**Background**

We rent equipment to retail chains. Many of them want stock and price labels checked daily, and their staff can't keep up. We need a self-driving robot that photographs the shelves while the shop is open. Hired units travel by van between stores, get knocked by trolleys and are looked after by shop staff, with one technician to a region.

**Goals**

- Photograph shelf edges from 250 mm to 1.6 m above the floor, from 150 to 300 mm off the shelf, in any store lighting.
- Travel at 0.9 m/s or more between aisles.
- Run for 3 hours on a charge at a draw of 345 W, and recharge unattended within 4 hours.
- Turn round within a 900 mm gap.
- Show shoppers on every side that it is working.
- Let one person exchange the battery, or a failed wheel drive, with the robot standing.
- Roll when pushed by hand, even with a flat battery.
- Stay upright under a 100 N sideways push at 1.5 m.

**Constraints**

- Volume: 100 robots a year.
- Cost: parts at most €15,000 per robot, and all tooling together at most €60,000.
- Size: at most 610 mm wide, 650 mm long and 2.1 m high.
- Mass: at most 90 kg.
- Floors: indoor, with ramps of 3° and joints up to 5 mm high.
- Air temperature: 5 to 35 °C.
- It must stop before stairs and dock edges.
- It must detect people as ISO 3691-4 asks.
- If it touches a person or trolley at creeping speed, it must stop at less than 50 N.
- An emergency stop must be within easy reach.

## Design

**A tall camera column on a small base**

The shelf edges set the height and the aisle sets the footprint, and the two pull against each other. I plan on 70 kg, but size the wheels for 760 N (78 kg), which is where my weight list is heading.

The cameras belong at the side. A column in the middle of the base would be steadier, but its lenses would stand about 350 mm from a label instead of 170 mm. That halves both the detail and the light from an upright lamp column. So the tower stands at the robot's left, its face 278 mm from the middle. The 11 kg battery lies 72 mm off centre the other way, which brings the centre of mass back by 11 × 72 / 78 = 10 mm. It still sits about 31 mm toward the tower.

Two driven wheels steer by their speed difference. With their axle 190 mm behind the middle, the front corners would sweep a circle of about 1,050 mm, too wide for the 900 mm gap. On the middle line the circle is about 735 mm.

**Keeping the tyres on the floor without letting the tower sway**

Four casters and two drive wheels make six contacts. At the foot of a 3° ramp the floor falls 5 mm below the line between the casters, so rigid drive wheels would hang. Sprung casters would cure that but let the tower rock. I bolt the casters rigidly to the pan and spring the drive wheels, with 8 mm of travel down and 14 mm up. Two springs at 49 N and the drive's own weight put 135 N on each tyre and leave 490 N on the casters.

The ramp takes 40 N, rolling at 2% takes 15 N, and a gentle 0.3 m/s² takes 23 N. That is 78 N, or 2.9 N·m per wheel. A bought 80 W motor gives 0.26 N·m, and through 23:1 at 85% that makes 5 N·m. At 3,000 rpm the 150 mm wheel runs at 1.02 m/s. The tyres grip with about 0.6 × 270 = 162 N.

Floor joints are harder. The two leading 75 mm casters trail by 24 mm, so they carry about 490 × 214 / 380 = 276 N. To lift them over 5 mm from rest takes 276 × 0.58 = 160 N. That is practically all the grip, and 6 N·m per wheel, which the motors give only for a short time.

Each motor has a holding brake worth 4.3 N·m at the wheel. Both together pull 115 N at the floor, which pitches the robot with 55 N·m about its 482 mm high centre of mass. The casters stay down to 490 × 0.166 = 81 N·m.

Two 6003 bearings sit inside the dished hub, the outer one almost under the tyre's middle, so the gearbox carries no weight. Their rating of about 6 kN dwarfs 135 N. The carrier slides on two 12 mm shafts held between a steel foot and yoke, which also keep the springs captive. The whole drive slides out sideways after two M6 screws and its plugs, so a technician swaps it in the store and repairs it on a bench.

**Frame and battery**

A bent 3.42 mm steel pan carries casters, drives and battery. Turned posts carry two 6.35 mm aluminium decks, one for the circuit boards and one for the computer. Steel decks of the same weight would be only 2.2 mm thick, three turns of an M4 thread. With the 90 kg limit in view, aluminium wins.

The 25.6 V, 42 Ah pack holds 1,075 Wh. It slides out rearward through two steel hoops, after a door with four screws, a stop with two and a plug. Beside it, two plated copper contacts take 12 A from a charging dock. A small standby battery and a key switch lift the brakes on a dead robot.

**The skirt as bumper**

The skirt covers the base from 28 to 214 mm above the floor. A trolley can hit it anywhere, and a contact strip would sense only its own height. So the whole skirt floats. It slides 12 mm fore and aft, then 3 mm into rubber, and turns 1.7° when struck near a corner. Four spring plungers centre it. After 2.6 mm a 30° cam opens a switch (2.6 × tan 30° = 1.5 mm). Two plungers then push back with 29 N; with friction and the switches I expect about 40 N at that point.

At a 0.2 m/s creep the robot carries 1.6 J. From the switch to the rubber, the brakes' 115 N and the plungers' average of 55 N take up 170 N × 9.4 mm = 1.6 J. That uses up the whole stroke, before any delay of the brakes is counted. Faster travel relies on two 270° safety scanners at opposite corners, looking out 226 mm above the floor. That is over the top of a 200 mm test cylinder lying down, so a floor camera at each end watches the ground ahead and behind. Cliff sensors at the corners back them up.

**Seven camera modules on one profile**

The tower is an 80 × 80 mm slotted aluminium profile, bolted to the lower deck and tied to the upper one. Seven equal modules hang on it at 205 mm pitch. Each has a camera and two lamp boards on a finned bracket sawn from one extrusion, which is also the heat sink. Bent brackets would need separate heat sinks, fourteen to a robot. The lamps draw 14 × 0.25 A × 25.6 V = 90 W, so the robot brings its own light. At 150 mm from the shelf the widest gap, between the top two cameras, needs lenses that see about 75° in height.

**Covers for a hundred robots**

Seven large covers on a €60,000 tooling aim leave under €9,000 each, which rules out injection moulds for parts of half a metre and more. I thermoform them in PC-ABS with 3 mm walls. The hatch and battery door come off the skirt's tools, so their curves match. Small fixings that are bonded to the covers are printed in ABS, which takes the same cement. Housings and brows are sintered PA12. Brackets are laser-cut and bent, with no tooling of their own.

An opal light band runs round the base, and an 8.9 inch display faces forward. Computer, scanners, cameras, display, fans, gearmotors and casters are bought.

**Cables, assembly and service**

Data cables run down the front of the profile and the top fan's lead down its back, while the lamps' power passes from board to board. Where these cross the upper deck, they use the opening round the profile; other cables cross the decks through grommets. The motors have slack loops, and the hood's cables let it lift before they are unplugged.

The pan is built up first, then the lower deck with its boards. The tower is assembled lying down, raised, located on the lower deck by two dowels in its foot, and bolted. Drives and upper deck follow, and the covers go on last. The harnesses are laid stage by stage, the first ones as soon as the boards are in. The skirt's halves part at four M3 screws, so a broken half is replaced alone.

**Check against the brief**

- Shelf edges: to be tested with the chosen lenses, in the darkest and brightest stores. The geometry covers the range: at 150 mm, 75° lenses see from about 190 to 1,810 mm above the floor.
- Speed: met, 1.02 m/s for the 0.9 asked.
- Running time: missed once the pack has aged. At 80% it lasts 1,075 × 0.8 / 345 = 2.5 h. A new pack at room temperature lasts 1,075 / 345 = 3.1 h, which leaves 4% for ageing and for cold, and a shop at 5 °C will probably take more than that. It needs a larger pack, sized for aged cells at 5 °C, and more current from the dock: cells aged to 80% already call for 345 × 3 / 25.6 / 0.8 = 51 Ah, and 12 A gives at most 12 × 4 = 48 Ah in 4 hours. A denser make must still be found: at today's density the pack would stand 88 × 51 / 42 = 107 mm high, and the door passes 91 mm.
- Recharging: to be tested. It takes 42 / 12 = 3.5 h at full current; the taper at the end and whatever the robot draws meanwhile come on top. Only 12 − 42 / 4 = 1.5 A is left for both, so even this pack needs a stronger dock supply, unless the robot all but sleeps.
- Turning: met, about 735 of 900 mm.
- Visible all round: met in layout by the light band, 12 mm high on all four sides. Its brightness must be tried in a lit shop.
- Exchange of battery or drive: met. The drive needs hood and front body half off, because its cables are unplugged at the boards, and the skirt off to slide out.
- Pushing by hand: met while the key is held turned and the standby battery has charge, 0.6 Ah / 0.6 A = 1 h; the gearmotors' drag must be measured. Once that battery is flat too, the brakes stay locked, so they need a socket for outside power.
- Sideways push: missed. Toward the tower it topples at 760 × (0.178 − 0.031) / 1.5 = 74 N, or about 62 N if the casters have swivelled inward. It starts to rock at about 42 N, because the far wheel's springs help to lift it. Wider caster spacing and low ballast on the free side, up to the full 90 kg or 883 N, must put the casters' contacts, even swivelled inward, at least 100 × 1.5 / 883 + 0.010 = 0.18 m outside the centre of mass on both sides; the 10 mm are what a lean on the drive springs costs (482 × 8 / 390). Width and weight barely allow that, so a layout and a push test must prove it.
- Size: met as drawn, 551 × 584 × 1,864 mm within 610 × 650 × 2,100. The wider caster spacing and the flank strips must share the 59 mm of width that are left.
- Mass: met on the estimate as drawn, 78 kg. The larger pack and the ballast must share the 12 kg that are left.
- Ramps: met by calculation, with 2.9 of 5 N·m per wheel.
- Floor joints: missed from rest, to be tested on the move. From rest, a 5 mm edge takes practically all the grip, and rolling takes 15 N more. Stronger drive springs must shift load from the casters to the tyres, reckoned with the ballast in. The springs would let a drive wheel ride over a 12.7 mm sill, but the casters won't climb one from rest.
- Temperature: to be tested. Two fans blow in at the rear and one draws out at the tower's top.
- Stairs and dock edges: to be tested. From full speed the brakes need 78 × 1.02² / (2 × 115) = 0.35 m, but the cliff sensors look only 78 mm ahead of the casters' contacts. The floor cameras, which look 200 to 1,500 mm beyond the skirt, must report every drop in time, or the speed must come down.
- ISO 3691-4: not shown. Only the floor cameras see the lying cylinder, and they aren't bought as safety devices. They must give way to a type rated to PL d, or the scanners must look out below 200 mm; detection is then to be tested. Low objects beside the flanks are left to the bumper, which won't feel a square blow there until it has the contact strips described below.
- Contact force: missed at a 0.2 m/s creep. About 40 N opens the switch, but the force grows while the robot brakes, toward 2 × 40.6 = 81 N from the plungers at 12 mm, and higher if the robot runs on into the rubber. Softer plungers must still centre the skirt but push with at most 30 N together at 12 mm, which leaves 20 N for friction and switches, guessed at 11 N. The creep must be slow enough to stop before the rubber, brake delay included, and the force must then be measured. A square blow on the middle of a flank moves nothing, and the tower stands 5 mm proud of the skirt there. A contact strip along each flank, as tall as the skirt and standing out beyond the tower, must stop the drives; on the tower's side it must leave the range sensor's two ports clear.
- Emergency stop: met. A button on the hood's rear alone would be out of easy reach from the front, so a second one sits on the hood's front, beside the display. Both are 770 mm above the floor and wired in series, so either one stops the drives.
- Cost: not costed. Formed covers, laser-cut sheet, one bracket extrusion and printed small parts serve the aim. Quotes must still show the parts within €15,000 and all tools, the tyre's mould included, within €60,000.

I haven't worked these changes into the model that follows. I hold back its release until the larger pack with its stronger dock supply, the casters, ballast and drive springs, the detection of low obstacles, the brakes' socket, and the bumper with its flank strips are in.

design.py (build123d, millimetres) builds the pieces and their assembly, and ends with product, the parts list, where each made piece names the folder of its shop programs. Its other words: bodies: what moves as one, the first standing still; joins: how the copies of a body hold; joints: a tree, each at 0 in the pose drawn; stops: copies that meet at the end of a range; couples: gears, screws, belts and cables; followers: pushed along until they touch; rolls: how it runs on the floor; springs: their two ends; order: each copy with the way it comes from, and how far; show: about six seconds of the product at work; along: threaded on before the wire is fixed; yearly: how many are made in a year; spec: the ratings, loads, sizes and flows of such a product; drives: what moves each axis; unit: two parts of one bought reducer or screw; harnesses: wires and cables with their ends, holds and runs, cut to length. Part 1 of 5:

FILE: design.py
"""Shelf-scanning retail robot: a sprung differential drive, two decks, and a tower of cameras and lamps.

The origin lies on the floor between the wheels. The display faces -Y; the tower stands at +X, the robot's left.
Covers, pan and decks are built round that origin, all other pieces round their own.
"""
from collections import namedtuple
from functools import cache
from math import asin, atan2, cos, degrees, radians, sin, sqrt, tan

from build123d import *


# ---------------------------------------------------------------- skin
WALL, GAP, GLUE = 3, 1.5, 0.05
SEAM = 0.5  # each half shell stops so far short of the middle
HALF_W, HALF_L, CROWN_R, CORNER_R, PLAN_DRAFT = 265, 276, 2600, 42, 3
SKIRT_W, SKIRT_L = HALF_W + 8, HALF_L + 16  # the skirt is the bumper: it meets a wall or a leg before the body does
SKIRT_Z, SKIRT_TOP, SKIRT_ROLL, SKIRT_ROLL_Z = 28, 214, 38, 18
HATCH_W, HATCH_TOP, HATCH_SCREW_X, HATCH_SCREW_Z = 390, 157, 182, 125
DOOR_Z, DOOR_SCREW_Z, DOOR_PLAY = 84, 183, 5  # the pack leaves by a door at the rear, as wide as the hatch
BAND_H, BAND_W = 12, 18
BUMPER_LAP, DECK_IN, BAND_SCREW_IN = 14, 7, 12  # the black band is bonded into the skirt, and comes off with it
BUMPER_TOP = 221  # the low scanners look out over the black band
BUMPER_TRAVEL, BUMPER_SQUEEZE, BUMPER_YAW = 12, 3, 1.7  # the skirt gives way fore and aft onto rubber buffers, and turns when a flank is struck
SPLICE_L, SPLICE_H, SPLICE_T, SPLICE_YS = 124, 20, 9, (-12, -52)
LINER_T, LINER_X, LINER_Y = 1.5, 232, 238
BODY_Z, BODY_TOP, BODY_SIDE_LEAN, BODY_END_LEAN = 254, 616, 4.5, 3
STRIP_W, STRIP_LIP, GROOVE_W, GROOVE_DEEP = 11, 3, 4, 8  # grooved strips along the seams hold the walls of body and tower to the frame
BODY_STRIP_Y, BODY_STRIP_L, TOWER_STRIP_Y, TOWER_STRIP_L = 11, 330, 3.5, 1390
SEAM_FLANGE, SEAM_SCREW_IN, SEAM_GRIP = 29, 22, GROOVE_DEEP - 1
PEG_D, PEG_L, PEG_IN, PEG_ZS = 8, 10, 9, (285, 585)  # beside the tower the body's flanks are pegged into its shells
BROW_W, BROW_H, BROW_Z, BROW_PROUD = 224, 22, 583, 8
EYE_X, EYE_Z, EYE_H, EYE_TOP_W, EYE_BOTTOM_W = 15, 558, 23, 38, 28
FLOOR_PITCH, FLOOR_LENS_Y, FLOOR_LENS_Z, FLOOR_CAMERA_T, FLOOR_LENS_L = 40, -255.5, 561, 10, 8
FLOOR_CAMERA_W, WEDGE_POST_L = 72, 35  # one at each end watches the floor for drops and low obstacles, from 200 to 1500 beyond the skirt
HOOD_Z, HOOD_SIDE_LEAN, HOOD_FRONT_LEAN, HOOD_REAR_LEAN = 620, 8.5, 13, 4
ROOF_Z, ROOF_CREST_Y, ROOF_R, ROOF_FRONT_R, ROOF_REAR_R, ROOF_SIDE_R = 929, -260, 1400, 62, 46, 40
FACET = 3  # depth of the flat land for the display
SLIT_H, END_SLIT_W, SIDE_SLIT_W, SLIT_RAMP, INSERT_T = 13, 240, 326, 20, 2
SCREEN_W, SCREEN_H, SCREEN_R, SCREEN_Z = 200, 128, 20, 763
START_X, START_Y = 39, -92
STOP_Z, FRONT_STOP_X, RELEASE_X = 770, 146, 65  # the front stop button sits between the display's flat land and the hood's rounded corner
HOOD_SCREW_Z, HOOD_SCREW_Y = 718, 69
HOOD_SCREW_X, HOOD_BRACKET_W, HOOD_BRACKET_TIP, HOOD_FOOT_X = 111, 32, 12, 151
TOWER_X0, TOWER_X1, TOWER_HALF, TOWER_IN_R, TOWER_OUT_R, TOWER_TOP = 95, 278, 120, 55, 18, 1750
STEP_Z, STEP = 1352, 10
TOWER_SCREW_ZS = (850, 1104, 1350, 1596)
VENT_Z, VENT_PITCH, VENT_ROWS, VENT_COLUMNS = 1690, 7, 12, 6
DEPTH_X, PROJECTOR_Z, OVAL_Z, OVAL_H, PORT_D, COLOUR_Z, COLOUR_D = 221, 1486, 1427, 42, 22, 1391, 17
NAV_X, NAV_Z, NAV_D = 233, 1342, 13
VISOR_W, VISOR_H, VISOR_Z, VISOR_PROUD = 20, 28, 1368, 8
ARCH_X, ARCH_TOP = 172, 800  # the tower is open toward the inside of the body
WINDOW_Z0, WINDOW_Z1, WINDOW_LAP, WINDOW_R = 300, 1700, 9, 12
WINDOW_YS = {-1: (-92, -38), 1: (12, 92)}
SCAN_Y, SCAN_W, SCAN_X, CAP_PANE_L, SCAN_LAP = -85, 14, 219, 37, 4  # the head scanner looks down through a glazed slot in cap and shell
HEAD_X, HEAD_W, HEAD_H, HEAD_Y, HEAD_DEEP, HEAD_LONG, HEAD_KNEE, HEAD_TOE, HEAD_WALL = 196, 78, 114, -112, 76, 137, 45, 27, 2.5
HOOD_W = HALF_W - (HOOD_Z - BODY_Z) * tan(radians(BODY_SIDE_LEAN))
HOOD_L = HALF_L - (HOOD_Z - BODY_Z) * tan(radians(BODY_END_LEAN))
ROOF_AXIS = Vector(0, ROOF_CREST_Y, ROOF_Z - ROOF_R)
NOTCH_Y, SHOULDER_Z = TOWER_HALF + GAP, ROOF_Z - 93

# ---------------------------------------------------------------- chassis
PAN_T, TRAY_T, BRACKET_T, DECK_T, FOOT_T = 3.42, 1.9, 3.04, 6.35, 9.53  # stock gauges
EDGE_BREAK = 0.3  # of the upper deck's rim and the trough's edges, which a hand meets
TROUGH_TOP, TROUGH_HALF_W, TROUGH_HALF_L, WING_HALF_W, WING_HALF_L, TAB_X, TAB_Y, TAB_W = 32, 186, 115, 246, 230, 193, 239, 42
CASTER_X, CASTER_Y, CASTER_H, CASTER_D, CASTER_TRAIL, CASTER_PLATE, CASTER_HOLES = 178, 190, 100, 75, 24, 60, 46
LOWER_Z, UPPER_Z, POST_D = 235, 610, 19.05
WING_TOP, LOWER_TOP, UPPER_TOP = CASTER_H + PAN_T, LOWER_Z + DECK_T, UPPER_Z + DECK_T
LOWER_POSTS = [(x, y) for x in (-190, 175) for y in (-140, 140)]
UPPER_POSTS = [(-185, -195), (-176, 152), (95, -195), (95, 195)]
BATTERY_X, BATTERY_W, BATTERY_L, BATTERY_H, BATTERY_PLAY = -72, 162, 460, 88, 2  # it lies off centre, against the tower's weight
PILLAR_D, PILLAR_H, STRAP_Y, STRAP_W, STRAP_SPAN, PAD_T, PAD_SQUEEZE = 12.7, 18, 142, 30, BATTERY_W + 32, 6.35, 2
PAD_L, PAD_W, PAD_Z, STOP_W, STOP_H, TRAY_LIP = 90, 20, 29, 100, 50, 17
TRAY_Z = WING_TOP + PILLAR_H
BATTERY_Z = TRAY_Z + TRAY_T
DOCK_W, DOCK_H, DOCK_T, DOCK_FOOT, DOCK_FOOT_W, DOCK_X, DOCK_Y = 150, 76, 10, 80, 110, 90, 266
CONTACT_X, CONTACT_ZS, CONTACT_L, CONTACT_W, CONTACT_T, CONTACT_SUNK, CONTACT_HOLES = -22, (28, 56), 90, 18, 4.76, 2, 60
SLEEVE_D, SLEEVE_L, SLEEVE_FLANGE = 6, DOCK_T - CONTACT_SUNK, 0.8  # the contacts' nuts clamp through metal only
ROCKER_W, ROCKER_H, BREAKER_HOLES = 24, 30, [(0, -21), (0, 21)]
RUNNER_Y, RUNNER_W, RUNNER_REACH, RUNNER_BACK, RUNNER_SLOT, RUNNER_JAW = 155, 40, 27, 9.5, 4, 10
NOSE_W, NOSE_PLAY, NOSE_HOLES = 44, 0.5, [(0, -14), (0, 14)]  # of the skirt's guides
LUG_IN, LUG_OUT, LUG_H = 10, 46, 30
RUBBER_X, RUBBER_D, RUBBER_L = 183, 15, 20  # the bumper's buffers
PUSHER_X, PUSHER_D, PUSHER_L, PUSHER_PIN, PUSHER_NUT = 203, 12, 51, 5.5, 6  # four spring plungers, set to touch the lugs, centre the skirt; 40 N trips it
LUG_Y, STROKE = TAB_Y + RUBBER_L + BUMPER_TRAVEL, BUMPER_TRAVEL + BUMPER_SQUEEZE
BUMP_X, BUMP_Y, BUMP_H, PLUNGER_Z, PLUNGER_L, PLUNGER_BALL, PLUNGER_TRAVEL = 218, -153, 30, 22, 20, 6, 6
CAM_LIFT, CAM_ANGLE, CAM_T, CAM_REACH = 3.5, 30, 8, 53  # 2.6 of the skirt's travel, in any direction, opens a switch
CLIFF_X, CLIFF_Y, CLIFF_L, CLIFF_LENS, CLIFF_HOLES = 225, 227, 46, 17, [(-18, 0), (-4, 0)]  # one at each corner, outside all wheels
SCANNER_H, SCANNER_PORT, SCANNER_POSTS = 35, 48, [(-20, 36), (20, 36)]
LOW_SCANNER_X, LOW_SCANNER_Y, LOW_SCANNER_DROP = 200, -218, 55  # at opposite corners the two see all round, 226 over the floor
STANDBY_X, STANDBY_Y, STANDBY_H, STANDBY_HOLES = -201, 35, 32, [(0, -45), (0, 45)]
BOSS_W, BOSS_H, BOSS_REACH, BODY_BOSS_REACH, BOSS_Z = 30, 16, 23, 38, 255
RANGE_X, RANGE_Y, RANGE_DROP, RANGE_EYES, RANGE_PORT = 214, 170, 52, 22, 18
FAN_Y, FAN_X, FAN_UP, FAN_PLATE_W = 226, 85, 90, 270
GRILLE_PITCH, GRILLE_BAR = 11, 3.2
LOUVRE_L, LOUVRE_W, LOUVRE_PITCH, LOUVRE_ROWS = 70, 6.35, 13, 6
GROMMET_HOLE, GROMMET_BORE = 32, 26
LOWER_GROMMETS, UPPER_GROMMETS = [(165, -104), (-172, -104), (52, 196), (52, -30), (-172, 112)], [(42, -125), (60, 160), (-40, 168)]

# ---------------------------------------------------------------- drive, measured outward from the middle
WHEEL_D, WHEEL_W, TRACK, RIM_D, DISH_D, WEB_T, HUB_BOSS_D, HUB_BOSS_L = 150, 40, 420, 136, 122, 10, 36, 8
ANCHOR_D, ANCHOR_DEEP, ANCHOR_ROWS, CROWN = 8, 1.5, (13, 27), 0.3  # the tyre is moulded into pockets in the rim
CARRIER_U, CARRIER_T, CARRIER_L, CARRIER_BELOW, CARRIER_ABOVE, FLANGE_D, FLANGE_T = 158, 24, 144, 24, 52, 62, 6
SPIGOT_D, SPIGOT_L, GEARBOX_PCD, GEARBOX_SHAFT = 40, 3, 52, 14  # 60 mm planetary gearbox flange
GEARBOX_L, MOTOR_L, BRAKE_L, ENCODER_L, RATIO = 48, 62, 24, 17.5, 23
MOTOR_FLANGE, MOTOR_FLANGE_T, MOTOR_HOLES = 60, 5, 49.5
AXLE_D, BEARING_D, BEARING_W, SPACER_D, SPACER_L = 17, 35, 10, 22, 6  # bearing 6003
BARREL_D, THROAT_D, CLIP_D, CLIP_GROOVE = 42, 31, 37, 1.6  # circlip DIN 472 35
AXLE_HEAD_D, AXLE_HEAD_L, AXLE_U, KEY_W, KEY_L, KEY_SUNK, KEYWAY_TO = 28, 23, 162, 5, 14, 3, 10.8  # key DIN 6885
GUIDE_D, GUIDE_L, GUIDE_Y, BUSH_D, BUSH_L = 12, 182, 58, 19, 28  # linear ball bushing KH1228
BUMP, DROOP, BUFFER_D, BUFFER_BORE = 14, 8, 17, 11.5  # enough for a sill of 12.7
BAR_W, BAR_L, BAR_T, BAR_SOCKET, BAR_SOCKET_D, BAR_SCREW_Y = 22, 184, 7.94, 2.5, 12.05, 83
PIN_D, PIN_L, BAR_NOTCHES = 8, 30, [(-4, -32), (-4, 32)]
SPRING_D, SPRING_WIRE, SPRING_COILS, SPRING_FREE = 22, 2, 14, 121  # 49 N as fitted: 135 N on each tyre, 490 N left on the casters
SEAT_T, SPRING_GUIDE_D, SPRING_GUIDE_BORE = 2.5, 15.9, 12.7
WHEEL_WASHER_T, LOCK_WASHER_T = 2, 1.8
AXLE_Z, WHEEL_U, GUIDE_X = WHEEL_D / 2, (TRACK - WHEEL_W) / 2, CARRIER_U + CARRIER_T / 2
HOUSING_U = CARRIER_U + CARRIER_T
BEARING_U = HOUSING_U + FLANGE_T
CLIP_U = BEARING_U + 2 * BEARING_W + SPACER_L
HUB_END = WHEEL_U + WHEEL_W + HUB_BOSS_L
HOUSING_L, AXLE_L = CLIP_U + 4.5 - HOUSING_U, HUB_END - 0.5 - AXLE_U
KEY_U = HUB_END - (WEB_T + HUB_BOSS_L) / 2
AXLE_SEAT, HUB_BORE = AXLE_D + 0.01, AXLE_D + 0.05  # k6 in the bearings, a slip fit in the hub
SEAT_Z, GUIDE_Z = AXLE_Z + CARRIER_ABOVE, TROUGH_TOP + BAR_T - BAR_SOCKET
SPRING_Z, YOKE_Z = SEAT_Z + SEAT_T, GUIDE_Z + GUIDE_L - BAR_SOCKET
SPRING_L, BUFFER_L = YOKE_Z - SPRING_Z, AXLE_Z - CARRIER_BELOW - DROOP - TROUGH_TOP - BAR_T
SPRING_GUIDE_L = SPRING_L - BUMP - BUFFER_L

# ---------------------------------------------------------------- tower and electronics
SPINE, SPINE_X, SPINE_TOP, SLOT_OFF, SLOT_W, SLOT_LIP, SLOT_DEEP, PORT = 80, 144, 1636, 20, 8.2, 4.3, 12.2, 6.8  # 80 x 80, slot 8
SLOT_NUT_T, BALL_D, BALL_OFF = 7, 4, 7  # each slot nut's sprung ball clicks into a dimple in the slot's floor
FOOT = 140
FOOT_BOLTS = [(88, 0)] + [(x, y) for x in (88, 170) for y in (-58, 58)]
FOOT_DOWELS = [(128, y) for _, y in FOOT_BOLTS[1:3]]
DOWEL_D, CRADLE_PIN_D, PIN_PRESS, PIN_PLAY = 6, 3, 0.02, 0.03
PIN_SLOT_RUN, PIN_SLOT_PLAY, PIN_SLOT_STOCK = 1, 0.05, 0.2  # of two pins, one enters a reamed hole and the other a slot that points at it
SPINE_Z, SPINE_IN, SPINE_OUT, CAP_Z = LOWER_TOP + FOOT_T, SPINE_X - SPINE / 2, SPINE_X + SPINE / 2, TOWER_TOP - DECK_T
MODULE_L, MODULE_PITCH, MODULE_Z, MODULE_T = 200, 205, 385, 4
CAMERA_TILTS = (-10, -8, -5, 0, 0, 0, 10)  # upward, from the lowest camera
MODULE_ZS = [MODULE_Z + k * MODULE_PITCH for k in range(len(CAMERA_TILTS))]
LEG_Y, LEG_L, PIVOT_X, CRADLE_R, CAMERA = -48, 42, 22, 27, 29
INDEX_HOLES = {-10: (-10, -19), -8: (10, -19), -5: (-10, 19), 0: (0, -18), 10: (10, 19)}  # the cradle's slot that meets its pin at each tilt
LAMP_SEATS = [(44, 29, 3), (52, 69, 20)]  # out, along, and turned toward the camera
LAMP_L, LAMP_W, LED_COUNT, LED_PITCH, LAMP_PLUG = 190, 38, 7, 15, 82
LENS_L, LENS_W, LENS_R, LENS_FOOT = 114, 28, 7, 3
LAMP_HOLES = [(-38, 11), (38, -11)]
SENSOR_REACH, SENSOR_POST_ZS = 55, (1335, 1490)
SCANNER_Y, SCANNER_DROP, SCANNER_HOLES = -215, 30, [(-20, 20), (20, -20)]
HEAD_SCANNER_X, HEAD_SCANNER_UP = 10, 86  # it lies on its side and sweeps the shelving in an upright plane
COMPUTER_X, COMPUTER_W, COMPUTER_L, COMPUTER_H, DAMPER_H = -90, 170, 200, 85, 15
SWITCH_X, SWITCH_Y, SWITCH_W, SWITCH_L, SWITCH_H = -137, -58, 104, 186, 34
PICTURE_W, PICTURE_H = 192, 120  # 8.9 inch at 16:10
PANEL_W, PANEL_H, PANEL_T, FRAME_W, FRAME_H, FRAME_LIP, VESA = 208, 138, 14, 226, 168, 2, 75  # VESA 75
FRAME_T = FRAME_LIP + 0.5 + PANEL_T  # the lip stands clear of the glass
BOARD_T, STANDOFF_L, BOARD_MARGIN = 1.6, 14, 5
BOARDS = {"Power board": (190, 120), "Safety board": (190, 115), "Drive board": (110, 90)}
BOARD_PROPS = {"Power board": [(0, -27), (-7, 48)], "Safety board": [(-30, 48), (2, -38)]}  # more posts, against the push on fuses and plugs
BUTTON_HOLE = 22.3  # IEC 60947-5-1
SMA_D, SMA_PITCH = 6.35, 25.4 / 36  # 1/4-36 UNS

PITCH = {3: 0.5, 4: 0.7, 5: 0.8, 6: 1, 8: 1.25, 12: 1.75}
CLEAR = {3: 3.4, 4: 4.5, 5: 5.5, 6: 6.6, 8: 9}
TAP_DRILL = {3: 2.5, 4: 3.3, 5: 4.2, 6: 5, 8: 6.8}
CLINCH = {4: (5.4, 7.9, 2), 5: (6.4, 8.7, 2), 6: (8.7, 11, 4), 8: (10.5, 12.7, 5.5)}  # hole, body, height
STANDOFF_HOLE = {3: 4.2, 4: 7.1}
UP, DOWN, OUT, IN, FRONT, REAR = (0, 0, 1), (0, 0, -1), (1, 0, 0), (-1, 0, 0), (0, -1, 0), (0, 1, 0)
STANDING, HANGING = (Align.CENTER, Align.CENTER, Align.MIN), (Align.CENTER, Align.CENTER, Align.MAX)
FLIP = Rot(180, 0, 0)


# ================================================================ places
def on(point, z=UP, x=None):
    """A place at a point, with its Z along z."""
    z = Vector(z).normalized()
    return Location(Plane(Vector(point), x_dir=x or (OUT if abs(z.Z) > 0.9999 else Vector(UP).cross(z)), z_dir=z))


def lift(places, by):
    return [at * Pos(0, 0, by) for at in places]


def each(parents, children):
    return [parent * child for parent in parents for child in children]


def spots(points, z=0, way=UP):
    return [on((x, y, z), way) for x, y in points]


def square(w, h=None):
    return [(sx * w / 2, sy * (h or w) / 2) for sx in (-1, 1) for sy in (-1, 1)]


def xy(places):
    return [(at.position.X, at.position.Y) for at in places]


def behind(places, by):
    """The same places on the far side of a sheet, facing the other way."""
    return each(lift(places, -by), [FLIP])


def side_plane(sx, sy, x, z=0, lean=0, inset=0):
    """A flat side that passes through x at the seam, drafted toward the end sy and leaning in."""
    normal = Vector(sx, sy * tan(radians(PLAN_DRAFT)), tan(radians(lean))).normalized()
    return Plane(on(Vector(x, 0, z) - normal * inset, normal))


def on_side(plane, y, z):
    o, n = plane.origin, plane.z_dir
    return on((o.X - (n.Y * (y - o.Y) + n.Z * (z - o.Z)) / n.X, y, z), n)


def on_end(sy, x, z, inset=0, lean=0, z0=BODY_Z, half_l=HALF_L):
    """A place on a crowned end face, with its Z outward."""
    turn, tip = asin(x / (CROWN_R - inset)), radians(lean)
    y = half_l - (z - z0) * tan(tip) - (CROWN_R - (CROWN_R - inset) * cos(turn)) / cos(tip)
    return on((x, sy * y, z), (sin(turn), sy * cos(turn) * cos(tip), cos(turn) * sin(tip)))


def on_skirt(sy, x, z, inset=0):
    return on_end(sy, x, z, inset, half_l=SKIRT_L)


def on_facet(x, z, inset=0):
    return Pos(x, 0, 0) * on_end(-1, 0, z, FACET + inset, HOOD_FRONT_LEAN, HOOD_Z, HOOD_L)


def on_hood_rear(x, z, inset=0):
    return on_end(1, x, z, inset, HOOD_REAR_LEAN, HOOD_Z, HOOD_L)


def on_roof(x, y):
    way = Vector(0, y - ROOF_CREST_Y, sqrt(ROOF_R**2 - (y - ROOF_CREST_Y) ** 2))
    return on(ROOF_AXIS + way + Vector(x, 0, 0), way)


def upright(at):
    """The place stood on its feet, with its Y toward the wall."""
    n = Plane(at).z_dir
    return on(at.position, UP, (n.Y, -n.X, 0))


def skirt_side(sx, sy, inset=0):
    return side_plane(sx, sy, sx * SKIRT_W, inset=inset)


def body_side(sx, sy, inset=0):
    return side_plane(sx, sy, sx * HALF_W, BODY_Z, BODY_SIDE_LEAN, inset)


def hood_side(sx, sy, inset=0):
    return side_plane(sx, sy, sx * HOOD_W, HOOD_Z, HOOD_SIDE_LEAN, inset)


def tower_side(sx, sy, inset=0):
    return side_plane(sx, sy, TOWER_X1 if sx > 0 else TOWER_X0, inset=inset)


def along_seam(side, y, z):
    """A place on a side wall, with its X inward and its Y away from the seam."""
    inward = -Vector(side.z_dir.X, 0, side.z_dir.Z)
    return on(on_side(side, y, z).position, inward.cross(Vector(0, y, 0)), inward)


def along_axle(*distances, x=FRONT):
    """Places on the left wheel's axis, then on the right one's; Z points outward."""
    return [on((side * u, 0, AXLE_Z), (side, 0, 0), x) for side in (1, -1) for u in distances]


def board_holes(name):
    w, h = BOARDS[name]
    return square(w - 2 * BOARD_MARGIN, h - 2 * BOARD_MARGIN) + BOARD_PROPS.get(name, [])


def angle_profile(foot, high, lean=0):
    return [(-foot, 0), (0, 0), (-high * tan(radians(lean)), high)]


def hat_profile(inside, high, brim, t):
    half = inside / 2
    return [(-half - t - brim, 0), (-half, 0), (-half, high), (half, high), (half, 0), (half + t + brim, 0)]


def hood_bracket_eye(lean):
    high = HOOD_SCREW_Z - UPPER_TOP
    return on((0, -high * tan(radians(lean)), high), (0, 1, tan(radians(lean))))


GUIDES = [(sx * GUIDE_X, sy * GUIDE_Y) for sx in (1, -1) for sy in (-1, 1)]
CASTERS = square(2 * CASTER_X, 2 * CASTER_Y)
PILLARS = [(BATTERY_X + x, y) for x, y in square(STRAP_SPAN, 2 * STRAP_Y)]
HALVES = [Location(), Rot(0, 0, 180)]
FLANGE_HOLES = xy(PolarLocations(GEARBOX_PCD / 2, 4, 45).locations)
BAND_HOLES = xy([on_end(-1, x, 0, BAND_SCREW_IN) for x in (-110, 110)] + [on_side(body_side(s, -1, BAND_SCREW_IN), -145, BODY_Z) for s in (-1, 1)])
STOP_HOLES, RANGE_HOLES, HOOD_FOOT_HOLES = [(-35, 0), (35, 0)], [(-12, -21), (12, -21)], [(0, -26), (0, -38)]
FAN_FOOT_HOLES, TIE_HOLES = [(x, -19) for x in (-110, -38, 38, 110)], [(-SLOT_OFF, -28), (SLOT_OFF, -28)]
DOCK_HOLES = [(x, y - DOCK_FOOT) for x in (-45, 45) for y in (9, 39)]
CAP_HOLES = [(SPINE_X, -28), (SPINE_X, 28), (SPINE_X - 4, 0)]
HEAD_HOLES = [(x, y + HEAD_LONG / 2) for x, y in square(HEAD_W - 12, HEAD_LONG - 12)]
HEAD_CAMERA_Y, HEAD_PORT_H = 104, 107
HEAD_PORT = on((HEAD_W / 2 - HEAD_WALL, SCAN_Y - HEAD_Y, 0), OUT)
HANGER_HOLES = square(56, 98)
FRAME_HOLES = square(180, FRAME_H - 14)
PAIR, WIDE_PAIR = [(-10, 0), (10, 0)], [(-40, 0), (40, 0)]  # fixing holes of the small cameras
FLOOR_CAMERA_HOLES, BAR_SOCKETS, BAR_HOLES = [(-12, -5), (12, -5)], [(0, -GUIDE_Y), (0, GUIDE_Y)], [(0, -BAR_SCREW_Y), (0, BAR_SCREW_Y)]
FLOOR_LENS = on((EYE_X, FLOOR_LENS_Y, FLOOR_LENS_Z), (0, -cos(radians(FLOOR_PITCH)), -sin(radians(FLOOR_PITCH))), OUT)
FLOOR_ENDS = [Location(), Pos(0, 0, SCANNER_DROP + BRACKET_T - WEDGE_POST_L) * HALVES[1]]
PLUNGER = Pos(0, 0, PLUNGER_Z)
PUSHERS, RUBBERS = ([on((sx * x, sy * TAB_Y, HATCH_SCREW_Z), (0, sy, 0)) for sy in (-1, 1) for sx in (-1, 1)] for x in (PUSHER_X, RUBBER_X))
SEAM_POST = angle_profile(SEAM_FLANGE, UPPER_Z - BOSS_Z, BODY_SIDE_LEAN)
SEAM_POST += [(SEAM_POST[-1][0] - SEAM_FLANGE, SEAM_POST[-1][1])]
SEAM_POST_X = on_side(body_side(-1, 1, WALL + GLUE + STRIP_LIP + (GROOVE_W - PAN_T) / 2), BODY_STRIP_Y, BOSS_Z).position.X
SEAM_SCREWS = each([on((0, y - SEAM_SCREW_IN, z), way) for (y, z), way in zip(SEAM_POST[1:], (UP, DOWN))], spots(PAIR, PAN_T))
WINDOW_Z = (WINDOW_Z0 + WINDOW_Z1) / 2
SPLICE_SCREWS = [on_side(skirt_side(1, -1, WALL + GLUE), y, (SKIRT_TOP + BUMPER_TOP) / 2) for y in SPLICE_YS]
SEATS = [on((x, y, 0), (cos(radians(a)), -sin(radians(a)), 0), UP) for x, y, a in LAMP_SEATS]
CLAMP_SCREW = on((8.5, 4, 12 - GEARBOX_L), REAR)  # across the slit of the gearbox's input hub
PIVOT = on((PIVOT_X, LEG_Y, 0), FRONT)
MODULE_SCREWS = [on((MODULE_T, -SLOT_OFF, z), OUT, UP) for z in (-75, 0)]
CONTACTS = [on((CONTACT_X, -CONTACT_SUNK, z), REAR, OUT) for z in CONTACT_ZS]
CONTACT_SCREWS = spots([(-CONTACT_HOLES / 2, 0), (CONTACT_HOLES / 2, 0)], CONTACT_T)
MAIN_SWITCH = on((48, 0, sum(CONTACT_ZS) / 2), REAR)
HEAD_SCANNER = on((HEAD_SCANNER_X, HEAD_DEEP - HEAD_WALL, HEAD_SCANNER_UP), FRONT, IN)
SCREEN = on_facet(0, SCREEN_Z)
HATCH_INSIDE = on_skirt(1, HATCH_SCREW_X, 0, WALL).position.Y
TRAY_MOUTH = BATTERY_L / 2 + PAD_T - PAD_SQUEEZE
TOWER_INSIDE = on_side(tower_side(-1, 1, WALL), SLOT_OFF, 0).position.X

# Where every copy lies.
AT = {name: [Location()] for name in ("Chassis pan", "Front skirt", "Rear skirt", "Hatch", "Battery door", "Front body", "Rear body", "Visor", "Hood", "Front tower shell", "Rear tower shell")}
AT |= {
    "Carrier": along_axle(CARRIER_U, x=None), "Gearbox": along_axle(CARRIER_U), "Gearbox output": along_axle(CARRIER_U), "Gearbox input": along_axle(CARRIER_U),
    "Motor stator": along_axle(CARRIER_U - GEARBOX_L), "Motor rotor": along_axle(CARRIER_U - GEARBOX_L),
    "Brake": along_axle(CARRIER_U - GEARBOX_L - MOTOR_L), "Encoder": along_axle(CARRIER_U - GEARBOX_L - MOTOR_L - BRAKE_L),
    "Bearing housing": along_axle(HOUSING_U), "Circlip": along_axle(CLIP_U), "Axle": along_axle(AXLE_U),
    "Bearing outer ring": along_axle(BEARING_U, CLIP_U - BEARING_W), "Bearing inner ring": along_axle(BEARING_U, CLIP_U - BEARING_W),
    "Bearing spacer": along_axle(BEARING_U + BEARING_W, CLIP_U), "Wheel hub": along_axle(WHEEL_U), "Tyre": along_axle(WHEEL_U),
    "Wheel key": each(along_axle(KEY_U), [on((AXLE_D / 2 - KEY_SUNK, 0, 0), OUT, UP)]),
    "Wheel washer": along_axle(HUB_END), "Wheel lock washer": along_axle(HUB_END + WHEEL_WASHER_T), "Wheel screw": along_axle(HUB_END + WHEEL_WASHER_T + LOCK_WASHER_T),
    "Flange screw": each(along_axle(BEARING_U), spots(FLANGE_HOLES)),
    "Clamp screw": each(along_axle(CARRIER_U), [CLAMP_SCREW]),
    "Motor screw": each(along_axle(CARRIER_U - GEARBOX_L), spots(square(MOTOR_HOLES), -MOTOR_FLANGE_T, DOWN)),
    "Guide bush": [on((x, y, z), way) for x, y in GUIDES for z, way in ((SEAT_Z, UP), (AXLE_Z - CARRIER_BELOW, DOWN))],
    "Guide bar": [on((side * GUIDE_X, 0, z), way, (side, 0, 0)) for side in (1, -1) for z, way in ((TROUGH_TOP, UP), (YOKE_Z + BAR_T, DOWN))],
    "Guide shaft": spots(GUIDES, GUIDE_Z), "Stop ring": spots(GUIDES, TROUGH_TOP + BAR_T) + spots(GUIDES, SPRING_Z + BUMP),
    "Spring seat": spots(GUIDES, SEAT_Z), "Spring guide": spots(GUIDES, YOKE_Z - SPRING_GUIDE_L), "Spring": spots(GUIDES, SPRING_Z),
    "Caster plate": spots(CASTERS, CASTER_H), "Caster fork": spots(CASTERS, CASTER_H),
    "Caster wheel": [on((x, y + CASTER_TRAIL, CASTER_D / 2), OUT) for x, y in CASTERS],
    "Caster screw": each(spots(CASTERS, CASTER_H), spots(square(CASTER_HOLES), -2.5, DOWN)),
    "Caster nut": each(spots(CASTERS, WING_TOP), spots(square(CASTER_HOLES))), "Strap nut": spots(PILLARS, CASTER_H, DOWN),
    "Tray pillar": spots(PILLARS, WING_TOP), "Battery tray": [on((BATTERY_X, 0, TRAY_Z), UP, IN)], "Battery": [Pos(BATTERY_X, 0, BATTERY_Z)],
    "Battery strap": [on((BATTERY_X, y, BATTERY_Z), UP, REAR) for y in (-STRAP_Y, STRAP_Y)],
    "Strap screw": spots(PILLARS, BATTERY_Z + TRAY_T), "Battery stop": [on((BATTERY_X, TRAY_MOUTH, TRAY_Z - 9), REAR)],
    "Bump switch": each(HALVES, [on((BUMP_X, BUMP_Y, WING_TOP), UP, REAR)]),
    "Cliff sensor": [on((sx * CLIFF_X, sy * CLIFF_Y, WING_TOP), UP, (0, sy, 0)) for sx, sy in ((1, -1), (-1, 1), (-1, -1), (1, 1))],
    "Low scanner": each(HALVES, [on((LOW_SCANNER_X, LOW_SCANNER_Y, LOWER_Z - LOW_SCANNER_DROP), UP, (1, 1, 0))]),
    "Standby battery": [Pos(STANDBY_X, STANDBY_Y, LOWER_TOP)],
    **{name: lift(PUSHERS, LUG_Y - STROKE - TAB_Y) for name in ("Spring plunger", "Plunger pin")},
    "Plunger nut": behind(PUSHERS, PAN_T) + PUSHERS, "Bumper buffer": RUBBERS,
    "Skirt splice": each(HALVES, [Pos(SKIRT_W - 2 * (WALL + GLUE), 0, BUMPER_TOP - SPLICE_H - 0.2)]), "Splice screw": each(HALVES, SPLICE_SCREWS),
    "Lower post": spots(LOWER_POSTS, WING_TOP), "Upper post": spots(UPPER_POSTS, LOWER_TOP),
    "Pan post screw": spots(LOWER_POSTS, CASTER_H, DOWN), "Lower deck screw": spots(LOWER_POSTS, LOWER_TOP),
    "Upper post screw": spots(UPPER_POSTS, LOWER_Z, DOWN), "Upper deck screw": spots(UPPER_POSTS, UPPER_TOP),
    "Lower deck": [Pos(0, 0, LOWER_Z)], "Upper deck": [Pos(0, 0, UPPER_Z)],
    "Grommet": spots(LOWER_GROMMETS, LOWER_Z) + spots(UPPER_GROMMETS, UPPER_Z),
    "Dock block": [Pos(DOCK_X, DOCK_Y, WING_TOP)], "Range bracket": [on((RANGE_X, RANGE_Y, LOWER_Z), DOWN, REAR)],
    "Range unit": [on((RANGE_X, RANGE_Y, LOWER_Z - RANGE_DROP), OUT)],
    "Fan plate": [on((0, FAN_Y - BRACKET_T, LOWER_TOP), UP, IN)], "Speaker": [on((0, FAN_Y, LOWER_TOP + FAN_UP), REAR)],
    "Base fan": [on((x, FAN_Y, LOWER_TOP + FAN_UP), REAR) for x in (-FAN_X, FAN_X)],
    "Power board": spots([(-65, 115)], LOWER_Z + STANDOFF_L), "Safety board": spots([(-65, -15)], LOWER_Z + STANDOFF_L),
    "Drive board": spots([(62, -130), (-62, -130)], LOWER_Z + STANDOFF_L),
    "Bumper band": lift(HALVES, SKIRT_TOP - BUMPER_LAP), "Slot liner": lift(HALVES, BUMPER_TOP),
    "Light band": lift(HALVES, LOWER_TOP), "LED strip": lift(HALVES, LOWER_TOP + 1), "Brow": HALVES,
    "Band screw": each(HALVES, spots(BAND_HOLES, LOWER_TOP + BAND_H)),
    **{name: each(HALVES, behind([on_side(skirt_side(sx, -1, WALL), -RUNNER_Y, WING_TOP)], 0)) for name, sx in (("Skirt runner", -1), ("Cam runner", 1))},
    "Seam post": [on((SEAM_POST_X, 0, BOSS_Z), UP, REAR)],
    "Body seam strip": [along_seam(body_side(-1, sy, WALL + GLUE), sy * BODY_STRIP_Y, (BOSS_Z + UPPER_Z) / 2) for sy in (-1, 1)],
    "Tower seam strip": [along_seam(tower_side(1, sy, walls * WALL + GLUE), sy * TOWER_STRIP_Y, WINDOW_Z) for sy, walls in ((-1, 1), (1, 2))],
    "Flank peg": [along_seam(body_side(1, sy, WALL + GLUE), sy * (NOTCH_Y + SEAM), z) * on((0, 0, 0), FRONT) for sy in (-1, 1) for z in PEG_ZS],
    **{name: [upright(on_end(sy, sx * x, z, WALL, BODY_END_LEAN)) for sy in (-1, 1) for sx in (-1, 1)]
       for name, x, z in (("Body clip", 150, BOSS_Z), ("Body boss", 85, UPPER_Z - BOSS_H))},
    "Tower boss": [upright(at) for sy in (-1, 1) for at in (on((205, sy * TOWER_HALF, BOSS_Z), (0, -sy, 0)), on_side(tower_side(1, sy, WALL), sy * SLOT_OFF, CAP_Z - BOSS_H))],
    "Skirt lug": [on((sx * HATCH_SCREW_X, sy * LUG_Y, z), (0, sy, 0), (sx, 0, 0)) for sy, z in ((-1, HATCH_SCREW_Z), (1, HATCH_SCREW_Z), (1, DOOR_SCREW_Z)) for sx in (-1, 1)],
    "Tower pad": [on((SPINE_IN, s * SLOT_OFF, z), IN, (0, s, 0)) for s in (-1, 1) for z in TOWER_SCREW_ZS],
    "Side hood bracket": [upright(on_side(hood_side(-1, s, WALL), s * HOOD_SCREW_Y, UPPER_TOP)) for s in (-1, 1)],
    "Rear hood bracket": [upright(on_hood_rear(s * HOOD_SCREW_X, UPPER_TOP, WALL + 0.06)) for s in (-1, 1)],
    "Display window": lift([SCREEN], -WALL), "Display frame": behind([SCREEN], WALL), "Display": behind([SCREEN], WALL + FRAME_T - PANEL_T),
    "Display plate": behind([SCREEN], WALL + FRAME_T),
    "Start button": [on_roof(START_X, START_Y)],
    "Stop button": [on_hood_rear(0, STOP_Z), on_end(-1, FRONT_STOP_X, STOP_Z, 0, HOOD_FRONT_LEAN, HOOD_Z, HOOD_L)],
    "Release switch": [on_hood_rear(RELEASE_X, STOP_Z)],
    "Hood foot": [upright(on_end(-1, s * HOOD_FOOT_X, UPPER_TOP, WALL, HOOD_FRONT_LEAN, HOOD_Z, HOOD_L)) for s in (-1, 1)],
    "Computer": [Pos(COMPUTER_X, 0, UPPER_TOP + DAMPER_H)], "Network switch": [Pos(SWITCH_X, SWITCH_Y, UPPER_Z)],
    "Scanner hanger": [on((0, SCANNER_Y + 12, UPPER_Z), DOWN, REAR)], "Obstacle scanner": [Pos(0, SCANNER_Y, UPPER_Z - SCANNER_DROP)],
    "Slit insert": [Pos(0, 0, UPPER_TOP)], "Slit insert screw": spots([(-110, -228), (110, -228)], UPPER_TOP + INSERT_T),
    "Camera wedge": each(FLOOR_ENDS, [Pos(0, SCANNER_Y + 40, UPPER_Z - SCANNER_DROP - BRACKET_T)]),
    "Floor camera": each(FLOOR_ENDS, lift([FLOOR_LENS], -FLOOR_CAMERA_T - FLOOR_LENS_L)),
    "Slit camera": [on((22 - HOOD_W, 0, UPPER_TOP), UP, REAR), Pos(0, HOOD_L - 24, UPPER_TOP)],
    "Tower foot": [Pos(SPINE_X, 0, LOWER_TOP)], "Spine": [Pos(SPINE_X, 0, SPINE_Z)], "Foot dowel": spots(FOOT_DOWELS, LOWER_Z + 1),
    "Foot bolt": spots(FOOT_BOLTS, SPINE_Z), "Foot nut": spots(FOOT_BOLTS, LOWER_Z, DOWN),
    "Spine tie": [on((SPINE_IN, 0, UPPER_TOP), UP, FRONT)], "Tie slot nut": [on((SPINE_IN, s * SLOT_OFF, UPPER_TOP + 32), IN, UP) for s in (-1, 1)],
    "Shell slot nut": [on((SPINE_IN, s * SLOT_OFF, z), IN, UP) for s in (-1, 1) for z in TOWER_SCREW_ZS],
    "Module bracket": [Pos(SPINE_OUT, 0, z) for z in MODULE_ZS],
    "Camera cradle": [Pos(SPINE_OUT, 0, z) * PIVOT * Rot(0, 0, tilt) for z, tilt in zip(MODULE_ZS, CAMERA_TILTS)],
    "Sensor post": [on((SPINE_X + SLOT_OFF, -SPINE / 2, z), FRONT, UP) for z in SENSOR_POST_ZS],
    "Sensor plate": [on((DEPTH_X, -SPINE / 2 - SENSOR_REACH, OVAL_Z), FRONT)],
    "Head stand": [on((SPINE_IN, 0, SPINE_TOP), UP, REAR)], "Tower fan": [on((SPINE_IN + BRACKET_T, 0, VENT_Z), OUT, DOWN)],
    "Tower cap": [Pos(0, 0, CAP_Z)], "Cap screw": spots(CAP_HOLES, TOWER_TOP), "Cap nut": spots(CAP_HOLES, CAP_Z - BRACKET_T, DOWN),
    "Head housing": [Pos(HEAD_X, HEAD_Y, TOWER_TOP)], "Cap window": [on((HEAD_X + HEAD_W / 2 + SEAM / 2, SCAN_Y, TOWER_TOP), UP, FRONT)],
    "Camera window": [on_side(tower_side(1, -1, 2 * WALL), sum(WINDOW_YS[-1]) / 2, WINDOW_Z)],
    "Lamp window": [on_side(tower_side(1, 1, 2 * WALL), sum(WINDOW_YS[1]) / 2, WINDOW_Z)],
}
CLIP_EYES, HIGH_BOSSES = (each(AT[name], [Pos(0, -BODY_BOSS_REACH)]) for name in ("Body clip", "Body boss"))
HOOD_EYES = each(AT["Side hood bracket"], [hood_bracket_eye(HOOD_SIDE_LEAN)]) + each(AT["Rear hood bracket"], [hood_bracket_eye(HOOD_REAR_LEAN)])
COMPUTER_FEET, SWITCH_HOLES = square(COMPUTER_W - 40, COMPUTER_L + 20), square(SWITCH_W - 30, SWITCH_L - 30)
BOSS_EYE = Pos(0, -BOSS_REACH, BOSS_H)
NAV_OFFSET = Pos(NAV_X - DEPTH_X, NAV_Z - OVAL_Z)
DATA_TIES, FAN_TIES = (1615, 1545, 1440, 1340, 1260, 1135, 1030, 930, 825, 725, 470), range(1580, 330, -138)
TIES = {  # cable tie mounts, with their X along the cable, and what they stick on
    **{f"motor {s}": (on((s * 115, PAN_T - TROUGH_HALF_L, 70), REAR, OUT), "Chassis pan") for s in (1, -1)},
    "front edge": (on((135, -180, WING_TOP), UP, (-2, 1, 0)), "Chassis pan"), "rear cliff": (on((120, 150, WING_TOP), UP, (-1, -2, 0)), "Chassis pan"),
    "front band": (on((-200, -55, LOWER_TOP), UP, REAR), "Lower deck"), "rear band": (Pos(120, 140, LOWER_TOP), "Lower deck"),
    "front scanner": (on((105, -120, LOWER_Z), DOWN, (-1, 1.5, 0)), "Lower deck"),
    "buttons": (behind([on_roof(10, 110)], WALL + 0.1)[0], "Hood"), "display": (AT["Display plate"][0] * Pos(0, 0, TRAY_T), "Display plate"),
    "range": (on((140, 200, LOWER_Z), DOWN), "Lower deck"), "fans": (on((0, FAN_Y - BRACKET_T, LOWER_TOP + FAN_UP), FRONT, UP), "Fan plate"),
    **{f"data {z}": (on((SPINE_X - SLOT_OFF, -SPINE / 2, z), FRONT, UP), "Spine") for z in DATA_TIES},
    **{f"fan {z}": (on((SPINE_X - SLOT_OFF, SPINE / 2, z), REAR, UP), "Spine") for z in FAN_TIES},
    "lamps": (on((SPINE_X, SPINE / 2, 276), REAR, OUT), "Spine"), "network": (on((35, -60, UPPER_Z), DOWN), "Upper deck"),
}
AT |= {
    "Stop screw": each(AT["Battery stop"], spots(STOP_HOLES, PAN_T)), "Stop nut": each(AT["Battery stop"], spots(STOP_HOLES, -TRAY_T, DOWN)),
    "Battery pad": each(AT["Battery stop"], [Pos(0, PAD_Z, -PAD_T)]),
    "Guide screw": each(AT["Guide bar"], spots(BAR_SOCKETS, 0, DOWN)), "Drive screw": each(AT["Guide bar"][::2], spots(BAR_HOLES, BAR_T)),
    "Drive nut": each(AT["Guide bar"][::2], spots(BAR_HOLES, -PAN_T, DOWN)),
    "Deck pin": spots(xy(each(AT["Guide bar"][1::2], spots(BAR_NOTCHES))), LOWER_TOP, DOWN) + spots(xy(CLIP_EYES), LOWER_Z),
    "Bump plunger": each(AT["Bump switch"], [PLUNGER]),
    "Pan sensor screw": each(AT["Bump switch"], spots(PAIR, -PAN_T, DOWN)) + each(AT["Cliff sensor"], spots(CLIFF_HOLES, -PAN_T, DOWN)),
    "Skirt guide": lift(AT["Guide bar"][1::2], BAR_T), "Skirt guide screw": each(AT["Guide bar"][1::2], spots(NOSE_HOLES, BAR_T + DECK_T)),
    "Seam post screw": each(AT["Seam post"], SEAM_SCREWS),
    "Scanner plate": lift(AT["Low scanner"], -BRACKET_T), "Scanner post": each(AT["Low scanner"], spots(SCANNER_POSTS, LOW_SCANNER_DROP, DOWN)),
    "Low scanner screw": each(AT["Low scanner"], spots(SCANNER_HOLES, -BRACKET_T, DOWN)),
    "Scanner plate screw": each(AT["Low scanner"], spots(SCANNER_POSTS, -BRACKET_T, DOWN)),
    "Standby screw": each(AT["Standby battery"], spots(STANDBY_HOLES, -DECK_T, DOWN)), "Splice insert": lift(AT["Splice screw"], -WALL - GLUE),
    "Dock insert": each(AT["Dock block"], spots(DOCK_HOLES, 0, DOWN)), "Dock screw": each(AT["Dock block"], spots(DOCK_HOLES, -PAN_T, DOWN)),
    "Dock contact": each(AT["Dock block"], CONTACTS), "Contact screw": each(AT["Dock block"], each(CONTACTS, CONTACT_SCREWS)),
    "Main switch": each(AT["Dock block"], behind([MAIN_SWITCH], DOCK_T)), "Breaker screw": each(AT["Dock block"], each([MAIN_SWITCH], spots(BREAKER_HOLES))),
    "Range bracket screw": each(AT["Range bracket"], spots(RANGE_HOLES, BRACKET_T)), "Range screw": each(AT["Range unit"], spots(PAIR, -BRACKET_T, DOWN)),
    "Fan plate screw": each(AT["Fan plate"], spots(FAN_FOOT_HOLES, BRACKET_T)),
    "Fan screw": each(AT["Base fan"], spots(square(71.5), -BRACKET_T, DOWN)) + each(AT["Speaker"], spots(square(53), -BRACKET_T, DOWN)),
    "Tower fan screw": each(AT["Tower fan"], spots(square(50), -BRACKET_T, DOWN)),
    "Board screw": [at for name in BOARDS for at in each(AT[name], spots(board_holes(name), BOARD_T))],
    "Hatch screw": lift(AT["Skirt lug"], HATCH_INSIDE - LUG_Y + WALL), "Hatch insert": lift(AT["Skirt lug"], HATCH_INSIDE - LUG_Y - 0.3),
    "Body insert": lift(HIGH_BOSSES, BOSS_H), "Body top screw": lift(HIGH_BOSSES, BOSS_H + DECK_T),
    "Shell foot screw": each(AT["Tower boss"][::2], [BOSS_EYE]), "Tower insert": each(AT["Tower boss"][1::2], [BOSS_EYE]),
    "Shell screw": lift(AT["Tower pad"], SPINE_IN - TOWER_INSIDE + WALL),
    "Hood screw": lift(HOOD_EYES, WALL), "Hood nut": behind(HOOD_EYES, PAN_T),
    "Hood seat": [eye * on((0, HOOD_BRACKET_TIP / cos(radians(lean)), -GLUE), DOWN, IN) for eye, lean in zip(HOOD_EYES, 2 * [HOOD_SIDE_LEAN] + 2 * [HOOD_REAR_LEAN])],
    "Hood bracket screw": each(AT["Side hood bracket"] + AT["Rear hood bracket"], spots(HOOD_FOOT_HOLES, PAN_T)),
    "Frame insert": each(AT["Display plate"], spots(FRAME_HOLES)), "Display screw": each(AT["Display plate"], spots(FRAME_HOLES + square(VESA), TRAY_T)),
    "Damper": each(AT["Computer"], spots(COMPUTER_FEET, -DAMPER_H)), "Computer screw": each(AT["Computer"], spots(COMPUTER_FEET, 3)),
    "Antenna": each(AT["Computer"], spots([(-60, -80), (-60, 80)], COMPUTER_H)),
    "Switch screw": each(AT["Network switch"], spots(SWITCH_HOLES, DECK_T)),
    "Hanger screw": each(AT["Scanner hanger"], spots(HANGER_HOLES, BRACKET_T)),
    "Scanner screw": each(AT["Obstacle scanner"], spots(SCANNER_HOLES, -BRACKET_T, DOWN)), "Wedge screw": each(AT["Camera wedge"][:1], spots(PAIR, BRACKET_T)),
    "Wedge post": each(AT["Camera wedge"][1:], spots(PAIR)), "Wedge post screw": each(AT["Camera wedge"][1:], spots(PAIR, WEDGE_POST_L + DECK_T)),
    "Wedge insert": each(FLOOR_ENDS, each(AT["Camera wedge"][:1], spots(PAIR)) + each(AT["Floor camera"][:1], spots(FLOOR_CAMERA_HOLES))),
    "Floor camera screw": each(AT["Floor camera"], spots(FLOOR_CAMERA_HOLES, FLOOR_CAMERA_T)),
    "Slit camera screw": each(AT["Slit camera"], spots(WIDE_PAIR, -DECK_T, DOWN)),
    "Spine screw": each(AT["Tower foot"], spots(square(2 * SLOT_OFF), 0, DOWN)),
    "Stand screw": each([Pos(SPINE_X, 0, SPINE_TOP)], spots(square(2 * SLOT_OFF), BRACKET_T)),
    "Tie screw": lift(AT["Tie slot nut"], BRACKET_T) + each(AT["Spine tie"], spots(TIE_HOLES, BRACKET_T)),
    "Module screw": each(AT["Module bracket"], MODULE_SCREWS), "Module slot nut": each(AT["Module bracket"], lift(MODULE_SCREWS, -MODULE_T)),
    "Shelf camera": lift(AT["Camera cradle"], BRACKET_T), "Camera screw": each(AT["Camera cradle"], spots(PAIR, 0, DOWN)),
    "Cradle screw": each(AT["Module bracket"], each([PIVOT], spots([(0, -CRADLE_R), (0, CRADLE_R)], BRACKET_T))),
    "Cradle pin": [at * Pos(*hole, -5) for at, tilt in zip(AT["Camera cradle"], CAMERA_TILTS) for hole in ((0, 0), INDEX_HOLES[tilt])],
    "Lamp board": each(AT["Module bracket"], SEATS), "Lamp lens": each(AT["Module bracket"], lift(SEATS, BOARD_T)),

    "Lamp screw": each(AT["Module bracket"], each(SEATS, spots(LAMP_HOLES, BOARD_T + LENS_FOOT))),
    "Sensor slot nut": AT["Sensor post"], "Sensor plate screw": lift(AT["Sensor post"], SENSOR_REACH + BRACKET_T),
    "Depth camera": lift(AT["Sensor plate"], BRACKET_T), "Navigation camera": each(lift(AT["Sensor plate"], BRACKET_T), [NAV_OFFSET]),
    "Head scanner": each(AT["Head housing"], [HEAD_SCANNER]), "Head cameras": each(AT["Head housing"], [Pos(8, HEAD_CAMERA_Y)]),
    "Head window": each(AT["Head housing"], lift([HEAD_PORT], -WALL)), "Head insert": each(AT["Head housing"], spots(HEAD_HOLES, 0, DOWN)),
    "Tie mount": [at for at, _ in TIES.values()],
}
AT |= {
    "Contact sleeve": behind(AT["Contact screw"], CONTACT_T), "Contact nut": behind(AT["Contact screw"], CONTACT_T + SLEEVE_L + SLEEVE_FLANGE),
    "Terminal nut": behind(AT["Contact screw"][1::2], CONTACT_T + SLEEVE_L + SLEEVE_FLANGE + 4.2),
    "Panel nut": behind(AT["Stop button"] + AT["Release switch"], WALL + 0.04) + behind(AT["Start button"], WALL + 0.08),
    "Board standoff": lift(AT["Board screw"], -BOARD_T - STANDOFF_L), "Shell top screw": lift(AT["Tower insert"], DECK_T),
    "Cover standoff": spots(xy(AT["Shell foot screw"] + AT["Seam post screw"][:2]), LOWER_Z),
    "Sensor screw": each(AT["Depth camera"] + AT["Navigation camera"], spots(PAIR, -BRACKET_T, DOWN)),
    "Head scanner screw": each(AT["Head scanner"], spots(SCANNER_HOLES, -HEAD_WALL, DOWN)),
    "Head screw": lift(AT["Head insert"], DECK_T), "Head camera screw": each(AT["Head cameras"], spots(PAIR, -DECK_T, DOWN)),
}

# ================================================================ drilled holes
# Each place lies on the face, with its Z out of the work. depth is that of the full diameter.
Drilled = namedtuple("Drilled", "places d depth tap tap_depth sink ream", defaults=(0, 0, 0, False))


def tapped(places, m, deep):
    return Drilled(places, TAP_DRILL[m], deep + 4 * PITCH[m], m, deep + 2 * PITCH[m])


def sunk(places, m, deep):
    """For countersunk screws, ISO 10642."""
    return Drilled(places, CLEAR[m], deep + 1, sink=2.24 * m)


def clinched(places, m, t):
    """For self-clinching nuts."""
    return Drilled(places, CLINCH[m][0], t + 1)


def reamed(places, d, deep):
    return Drilled(places, d, deep + 3, ream=True)


def seen_from(name, places):
    """Places of the product, in a piece's own coordinates."""
    return each([AT[name][0].inverse()], places)


def in_plate(names, t):
    return spots([p for name in names for p in xy(AT[name])], t)


def vent_holes(sy):
    rows = [VENT_Z + (k - (VENT_ROWS - 1) / 2) * VENT_PITCH for k in range(VENT_ROWS)]
    return Drilled([on_side(tower_side(-1, sy), sy * VENT_PITCH * (k + 1), z) for k in range(VENT_COLUMNS) for z in rows], 4, 2 * WALL)


def peg_holes(k):
    return Drilled(each(AT["Flank peg"][2 * k:2 * k + 2], spots([(PEG_IN, 0)], GAP + SEAM, DOWN)), PEG_D + 1, 2 * WALL)


SLOT_NUTS = [f"{use} slot nut" for use in ("Tie", "Shell", "Module", "Sensor")]
HOLES = {
    "Chassis pan": [clinched(AT["Caster nut"], 6, PAN_T), clinched(spots(PILLARS, WING_TOP), 5, PAN_T), clinched(in_plate(["Drive nut"], TROUGH_TOP), 6, PAN_T),
                    Drilled(PUSHERS, PUSHER_D + 0.5, PAN_T + 1), tapped(RUBBERS, 4, PAN_T)],
    "Battery tray": [clinched(seen_from("Battery tray", lift(AT["Stop screw"], -PAN_T)), 4, TRAY_T)],
    "Guide bar": [sunk(spots(BAR_SOCKETS, 0, DOWN), 6, BAR_T), tapped(spots(NOSE_HOLES, 0, DOWN), 5, BAR_T)],
    "Wheel hub": [Drilled(each(PolarLocations(0, 4).locations, [on((RIM_D / 2, 0, z), OUT) for z in ANCHOR_ROWS]), ANCHOR_D, ANCHOR_DEEP)],
    "Bumper band": [Drilled(seen_from("Bumper band", SPLICE_SCREWS), CLEAR[3], WALL + 1)],
    "Lower deck": [tapped(in_plate(["Band screw"], DECK_T), 3, DECK_T), tapped(in_plate(["Fan plate screw", "Range bracket screw", "Scanner post"], DECK_T), 4, DECK_T),
                   Drilled(in_plate(["Board standoff"], DECK_T), STANDOFF_HOLE[3], 8), Drilled(in_plate(["Cover standoff"], DECK_T), STANDOFF_HOLE[4], 8),
                   clinched(spots(FOOT_BOLTS, DECK_T), 8, DECK_T), reamed(spots(FOOT_DOWELS[:1], DECK_T), DOWEL_D + PIN_PLAY, DECK_T),
                   Drilled(spots(FOOT_DOWELS[1:], DECK_T), DOWEL_D - PIN_SLOT_STOCK, 8),
                   reamed(in_plate(["Deck pin"], DECK_T), PIN_D - 0.02, DECK_T), Drilled(in_plate(["Standby screw"], DECK_T), CLEAR[3], 8)],
    "Upper deck": [tapped(in_plate(["Hood bracket screw", "Damper", "Hanger screw", "Slit insert screw"], DECK_T), 4, DECK_T),
                   *[tapped(spots(xy(AT[name][2:]), DECK_T), m, DECK_T) for name, m in (("Seam post screw", 4), ("Tie screw", 6))],
                   Drilled(in_plate(["Switch screw", "Body top screw"], DECK_T), CLEAR[4], 8), Drilled(in_plate(["Slit camera screw", "Wedge post screw"], DECK_T), CLEAR[3], 8)],
    "Tower foot": [sunk(spots(square(2 * SLOT_OFF), 0, DOWN), 8, FOOT_T), reamed(spots([(x - SPINE_X, y) for x, y in FOOT_DOWELS], FOOT_T), DOWEL_D - PIN_PRESS, FOOT_T)],
    "Spine": [tapped(spots(square(2 * SLOT_OFF), 0, DOWN) + spots(square(2 * SLOT_OFF), SPINE_TOP - SPINE_Z), 8, 21),
              Drilled(seen_from("Spine", [at * Pos(BALL_OFF, 0, -SLOT_DEEP) for name in SLOT_NUTS for at in AT[name]]), 3, 0.5)],
    "Module bracket": [Drilled(MODULE_SCREWS, CLEAR[6], MODULE_T + 1), tapped(each(SEATS, spots(LAMP_HOLES)), 3, MODULE_T),
                       tapped(each([PIVOT], spots([(0, -CRADLE_R), (0, CRADLE_R)])), 4, MODULE_T + 2),
                       reamed([PIVOT] + [PIVOT * Rot(0, 0, tilt) * Pos(*hole) for tilt, hole in INDEX_HOLES.items()], CRADLE_PIN_D - PIN_PRESS, MODULE_T + 2)],
    "Camera cradle": [sunk(spots(PAIR, 0, DOWN), 3, BRACKET_T), reamed([FLIP], CRADLE_PIN_D + PIN_PLAY, BRACKET_T),
                      Drilled(spots(INDEX_HOLES.values(), 0, DOWN), CRADLE_PIN_D - PIN_SLOT_STOCK, BRACKET_T + 1)],
    "Lamp lens": [Drilled(spots(LAMP_HOLES, LENS_FOOT), CLEAR[3], LENS_FOOT + 1)],
    "Tower cap": [sunk(spots(CAP_HOLES, DECK_T), 5, DECK_T), sunk(in_plate(["Shell top screw"], DECK_T), 4, DECK_T),
                  sunk(spots(xy(AT["Head screw"] + AT["Head camera screw"]), 0, DOWN), 3, DECK_T)],
    "Light band": [Drilled(spots(BAND_HOLES, BAND_H), CLEAR[3] + 0.4, BAND_H + 1)],
    "Dock contact": [sunk(CONTACT_SCREWS, 4, CONTACT_T)],
    "Bearing housing": [Drilled(spots(FLANGE_HOLES, 0, DOWN), CLEAR[5], FLANGE_T + 1)],
    "Rear skirt": [Drilled([on_side(skirt_side(1, 1), RANGE_Y + s * RANGE_EYES / 2, LOWER_Z - RANGE_DROP) for s in (-1, 1)], RANGE_PORT, 2 * WALL)],
    "Hatch": [sunk(AT["Hatch screw"][:2], 4, WALL)],
    "Battery door": [sunk(AT["Hatch screw"][2:], 4, WALL)],
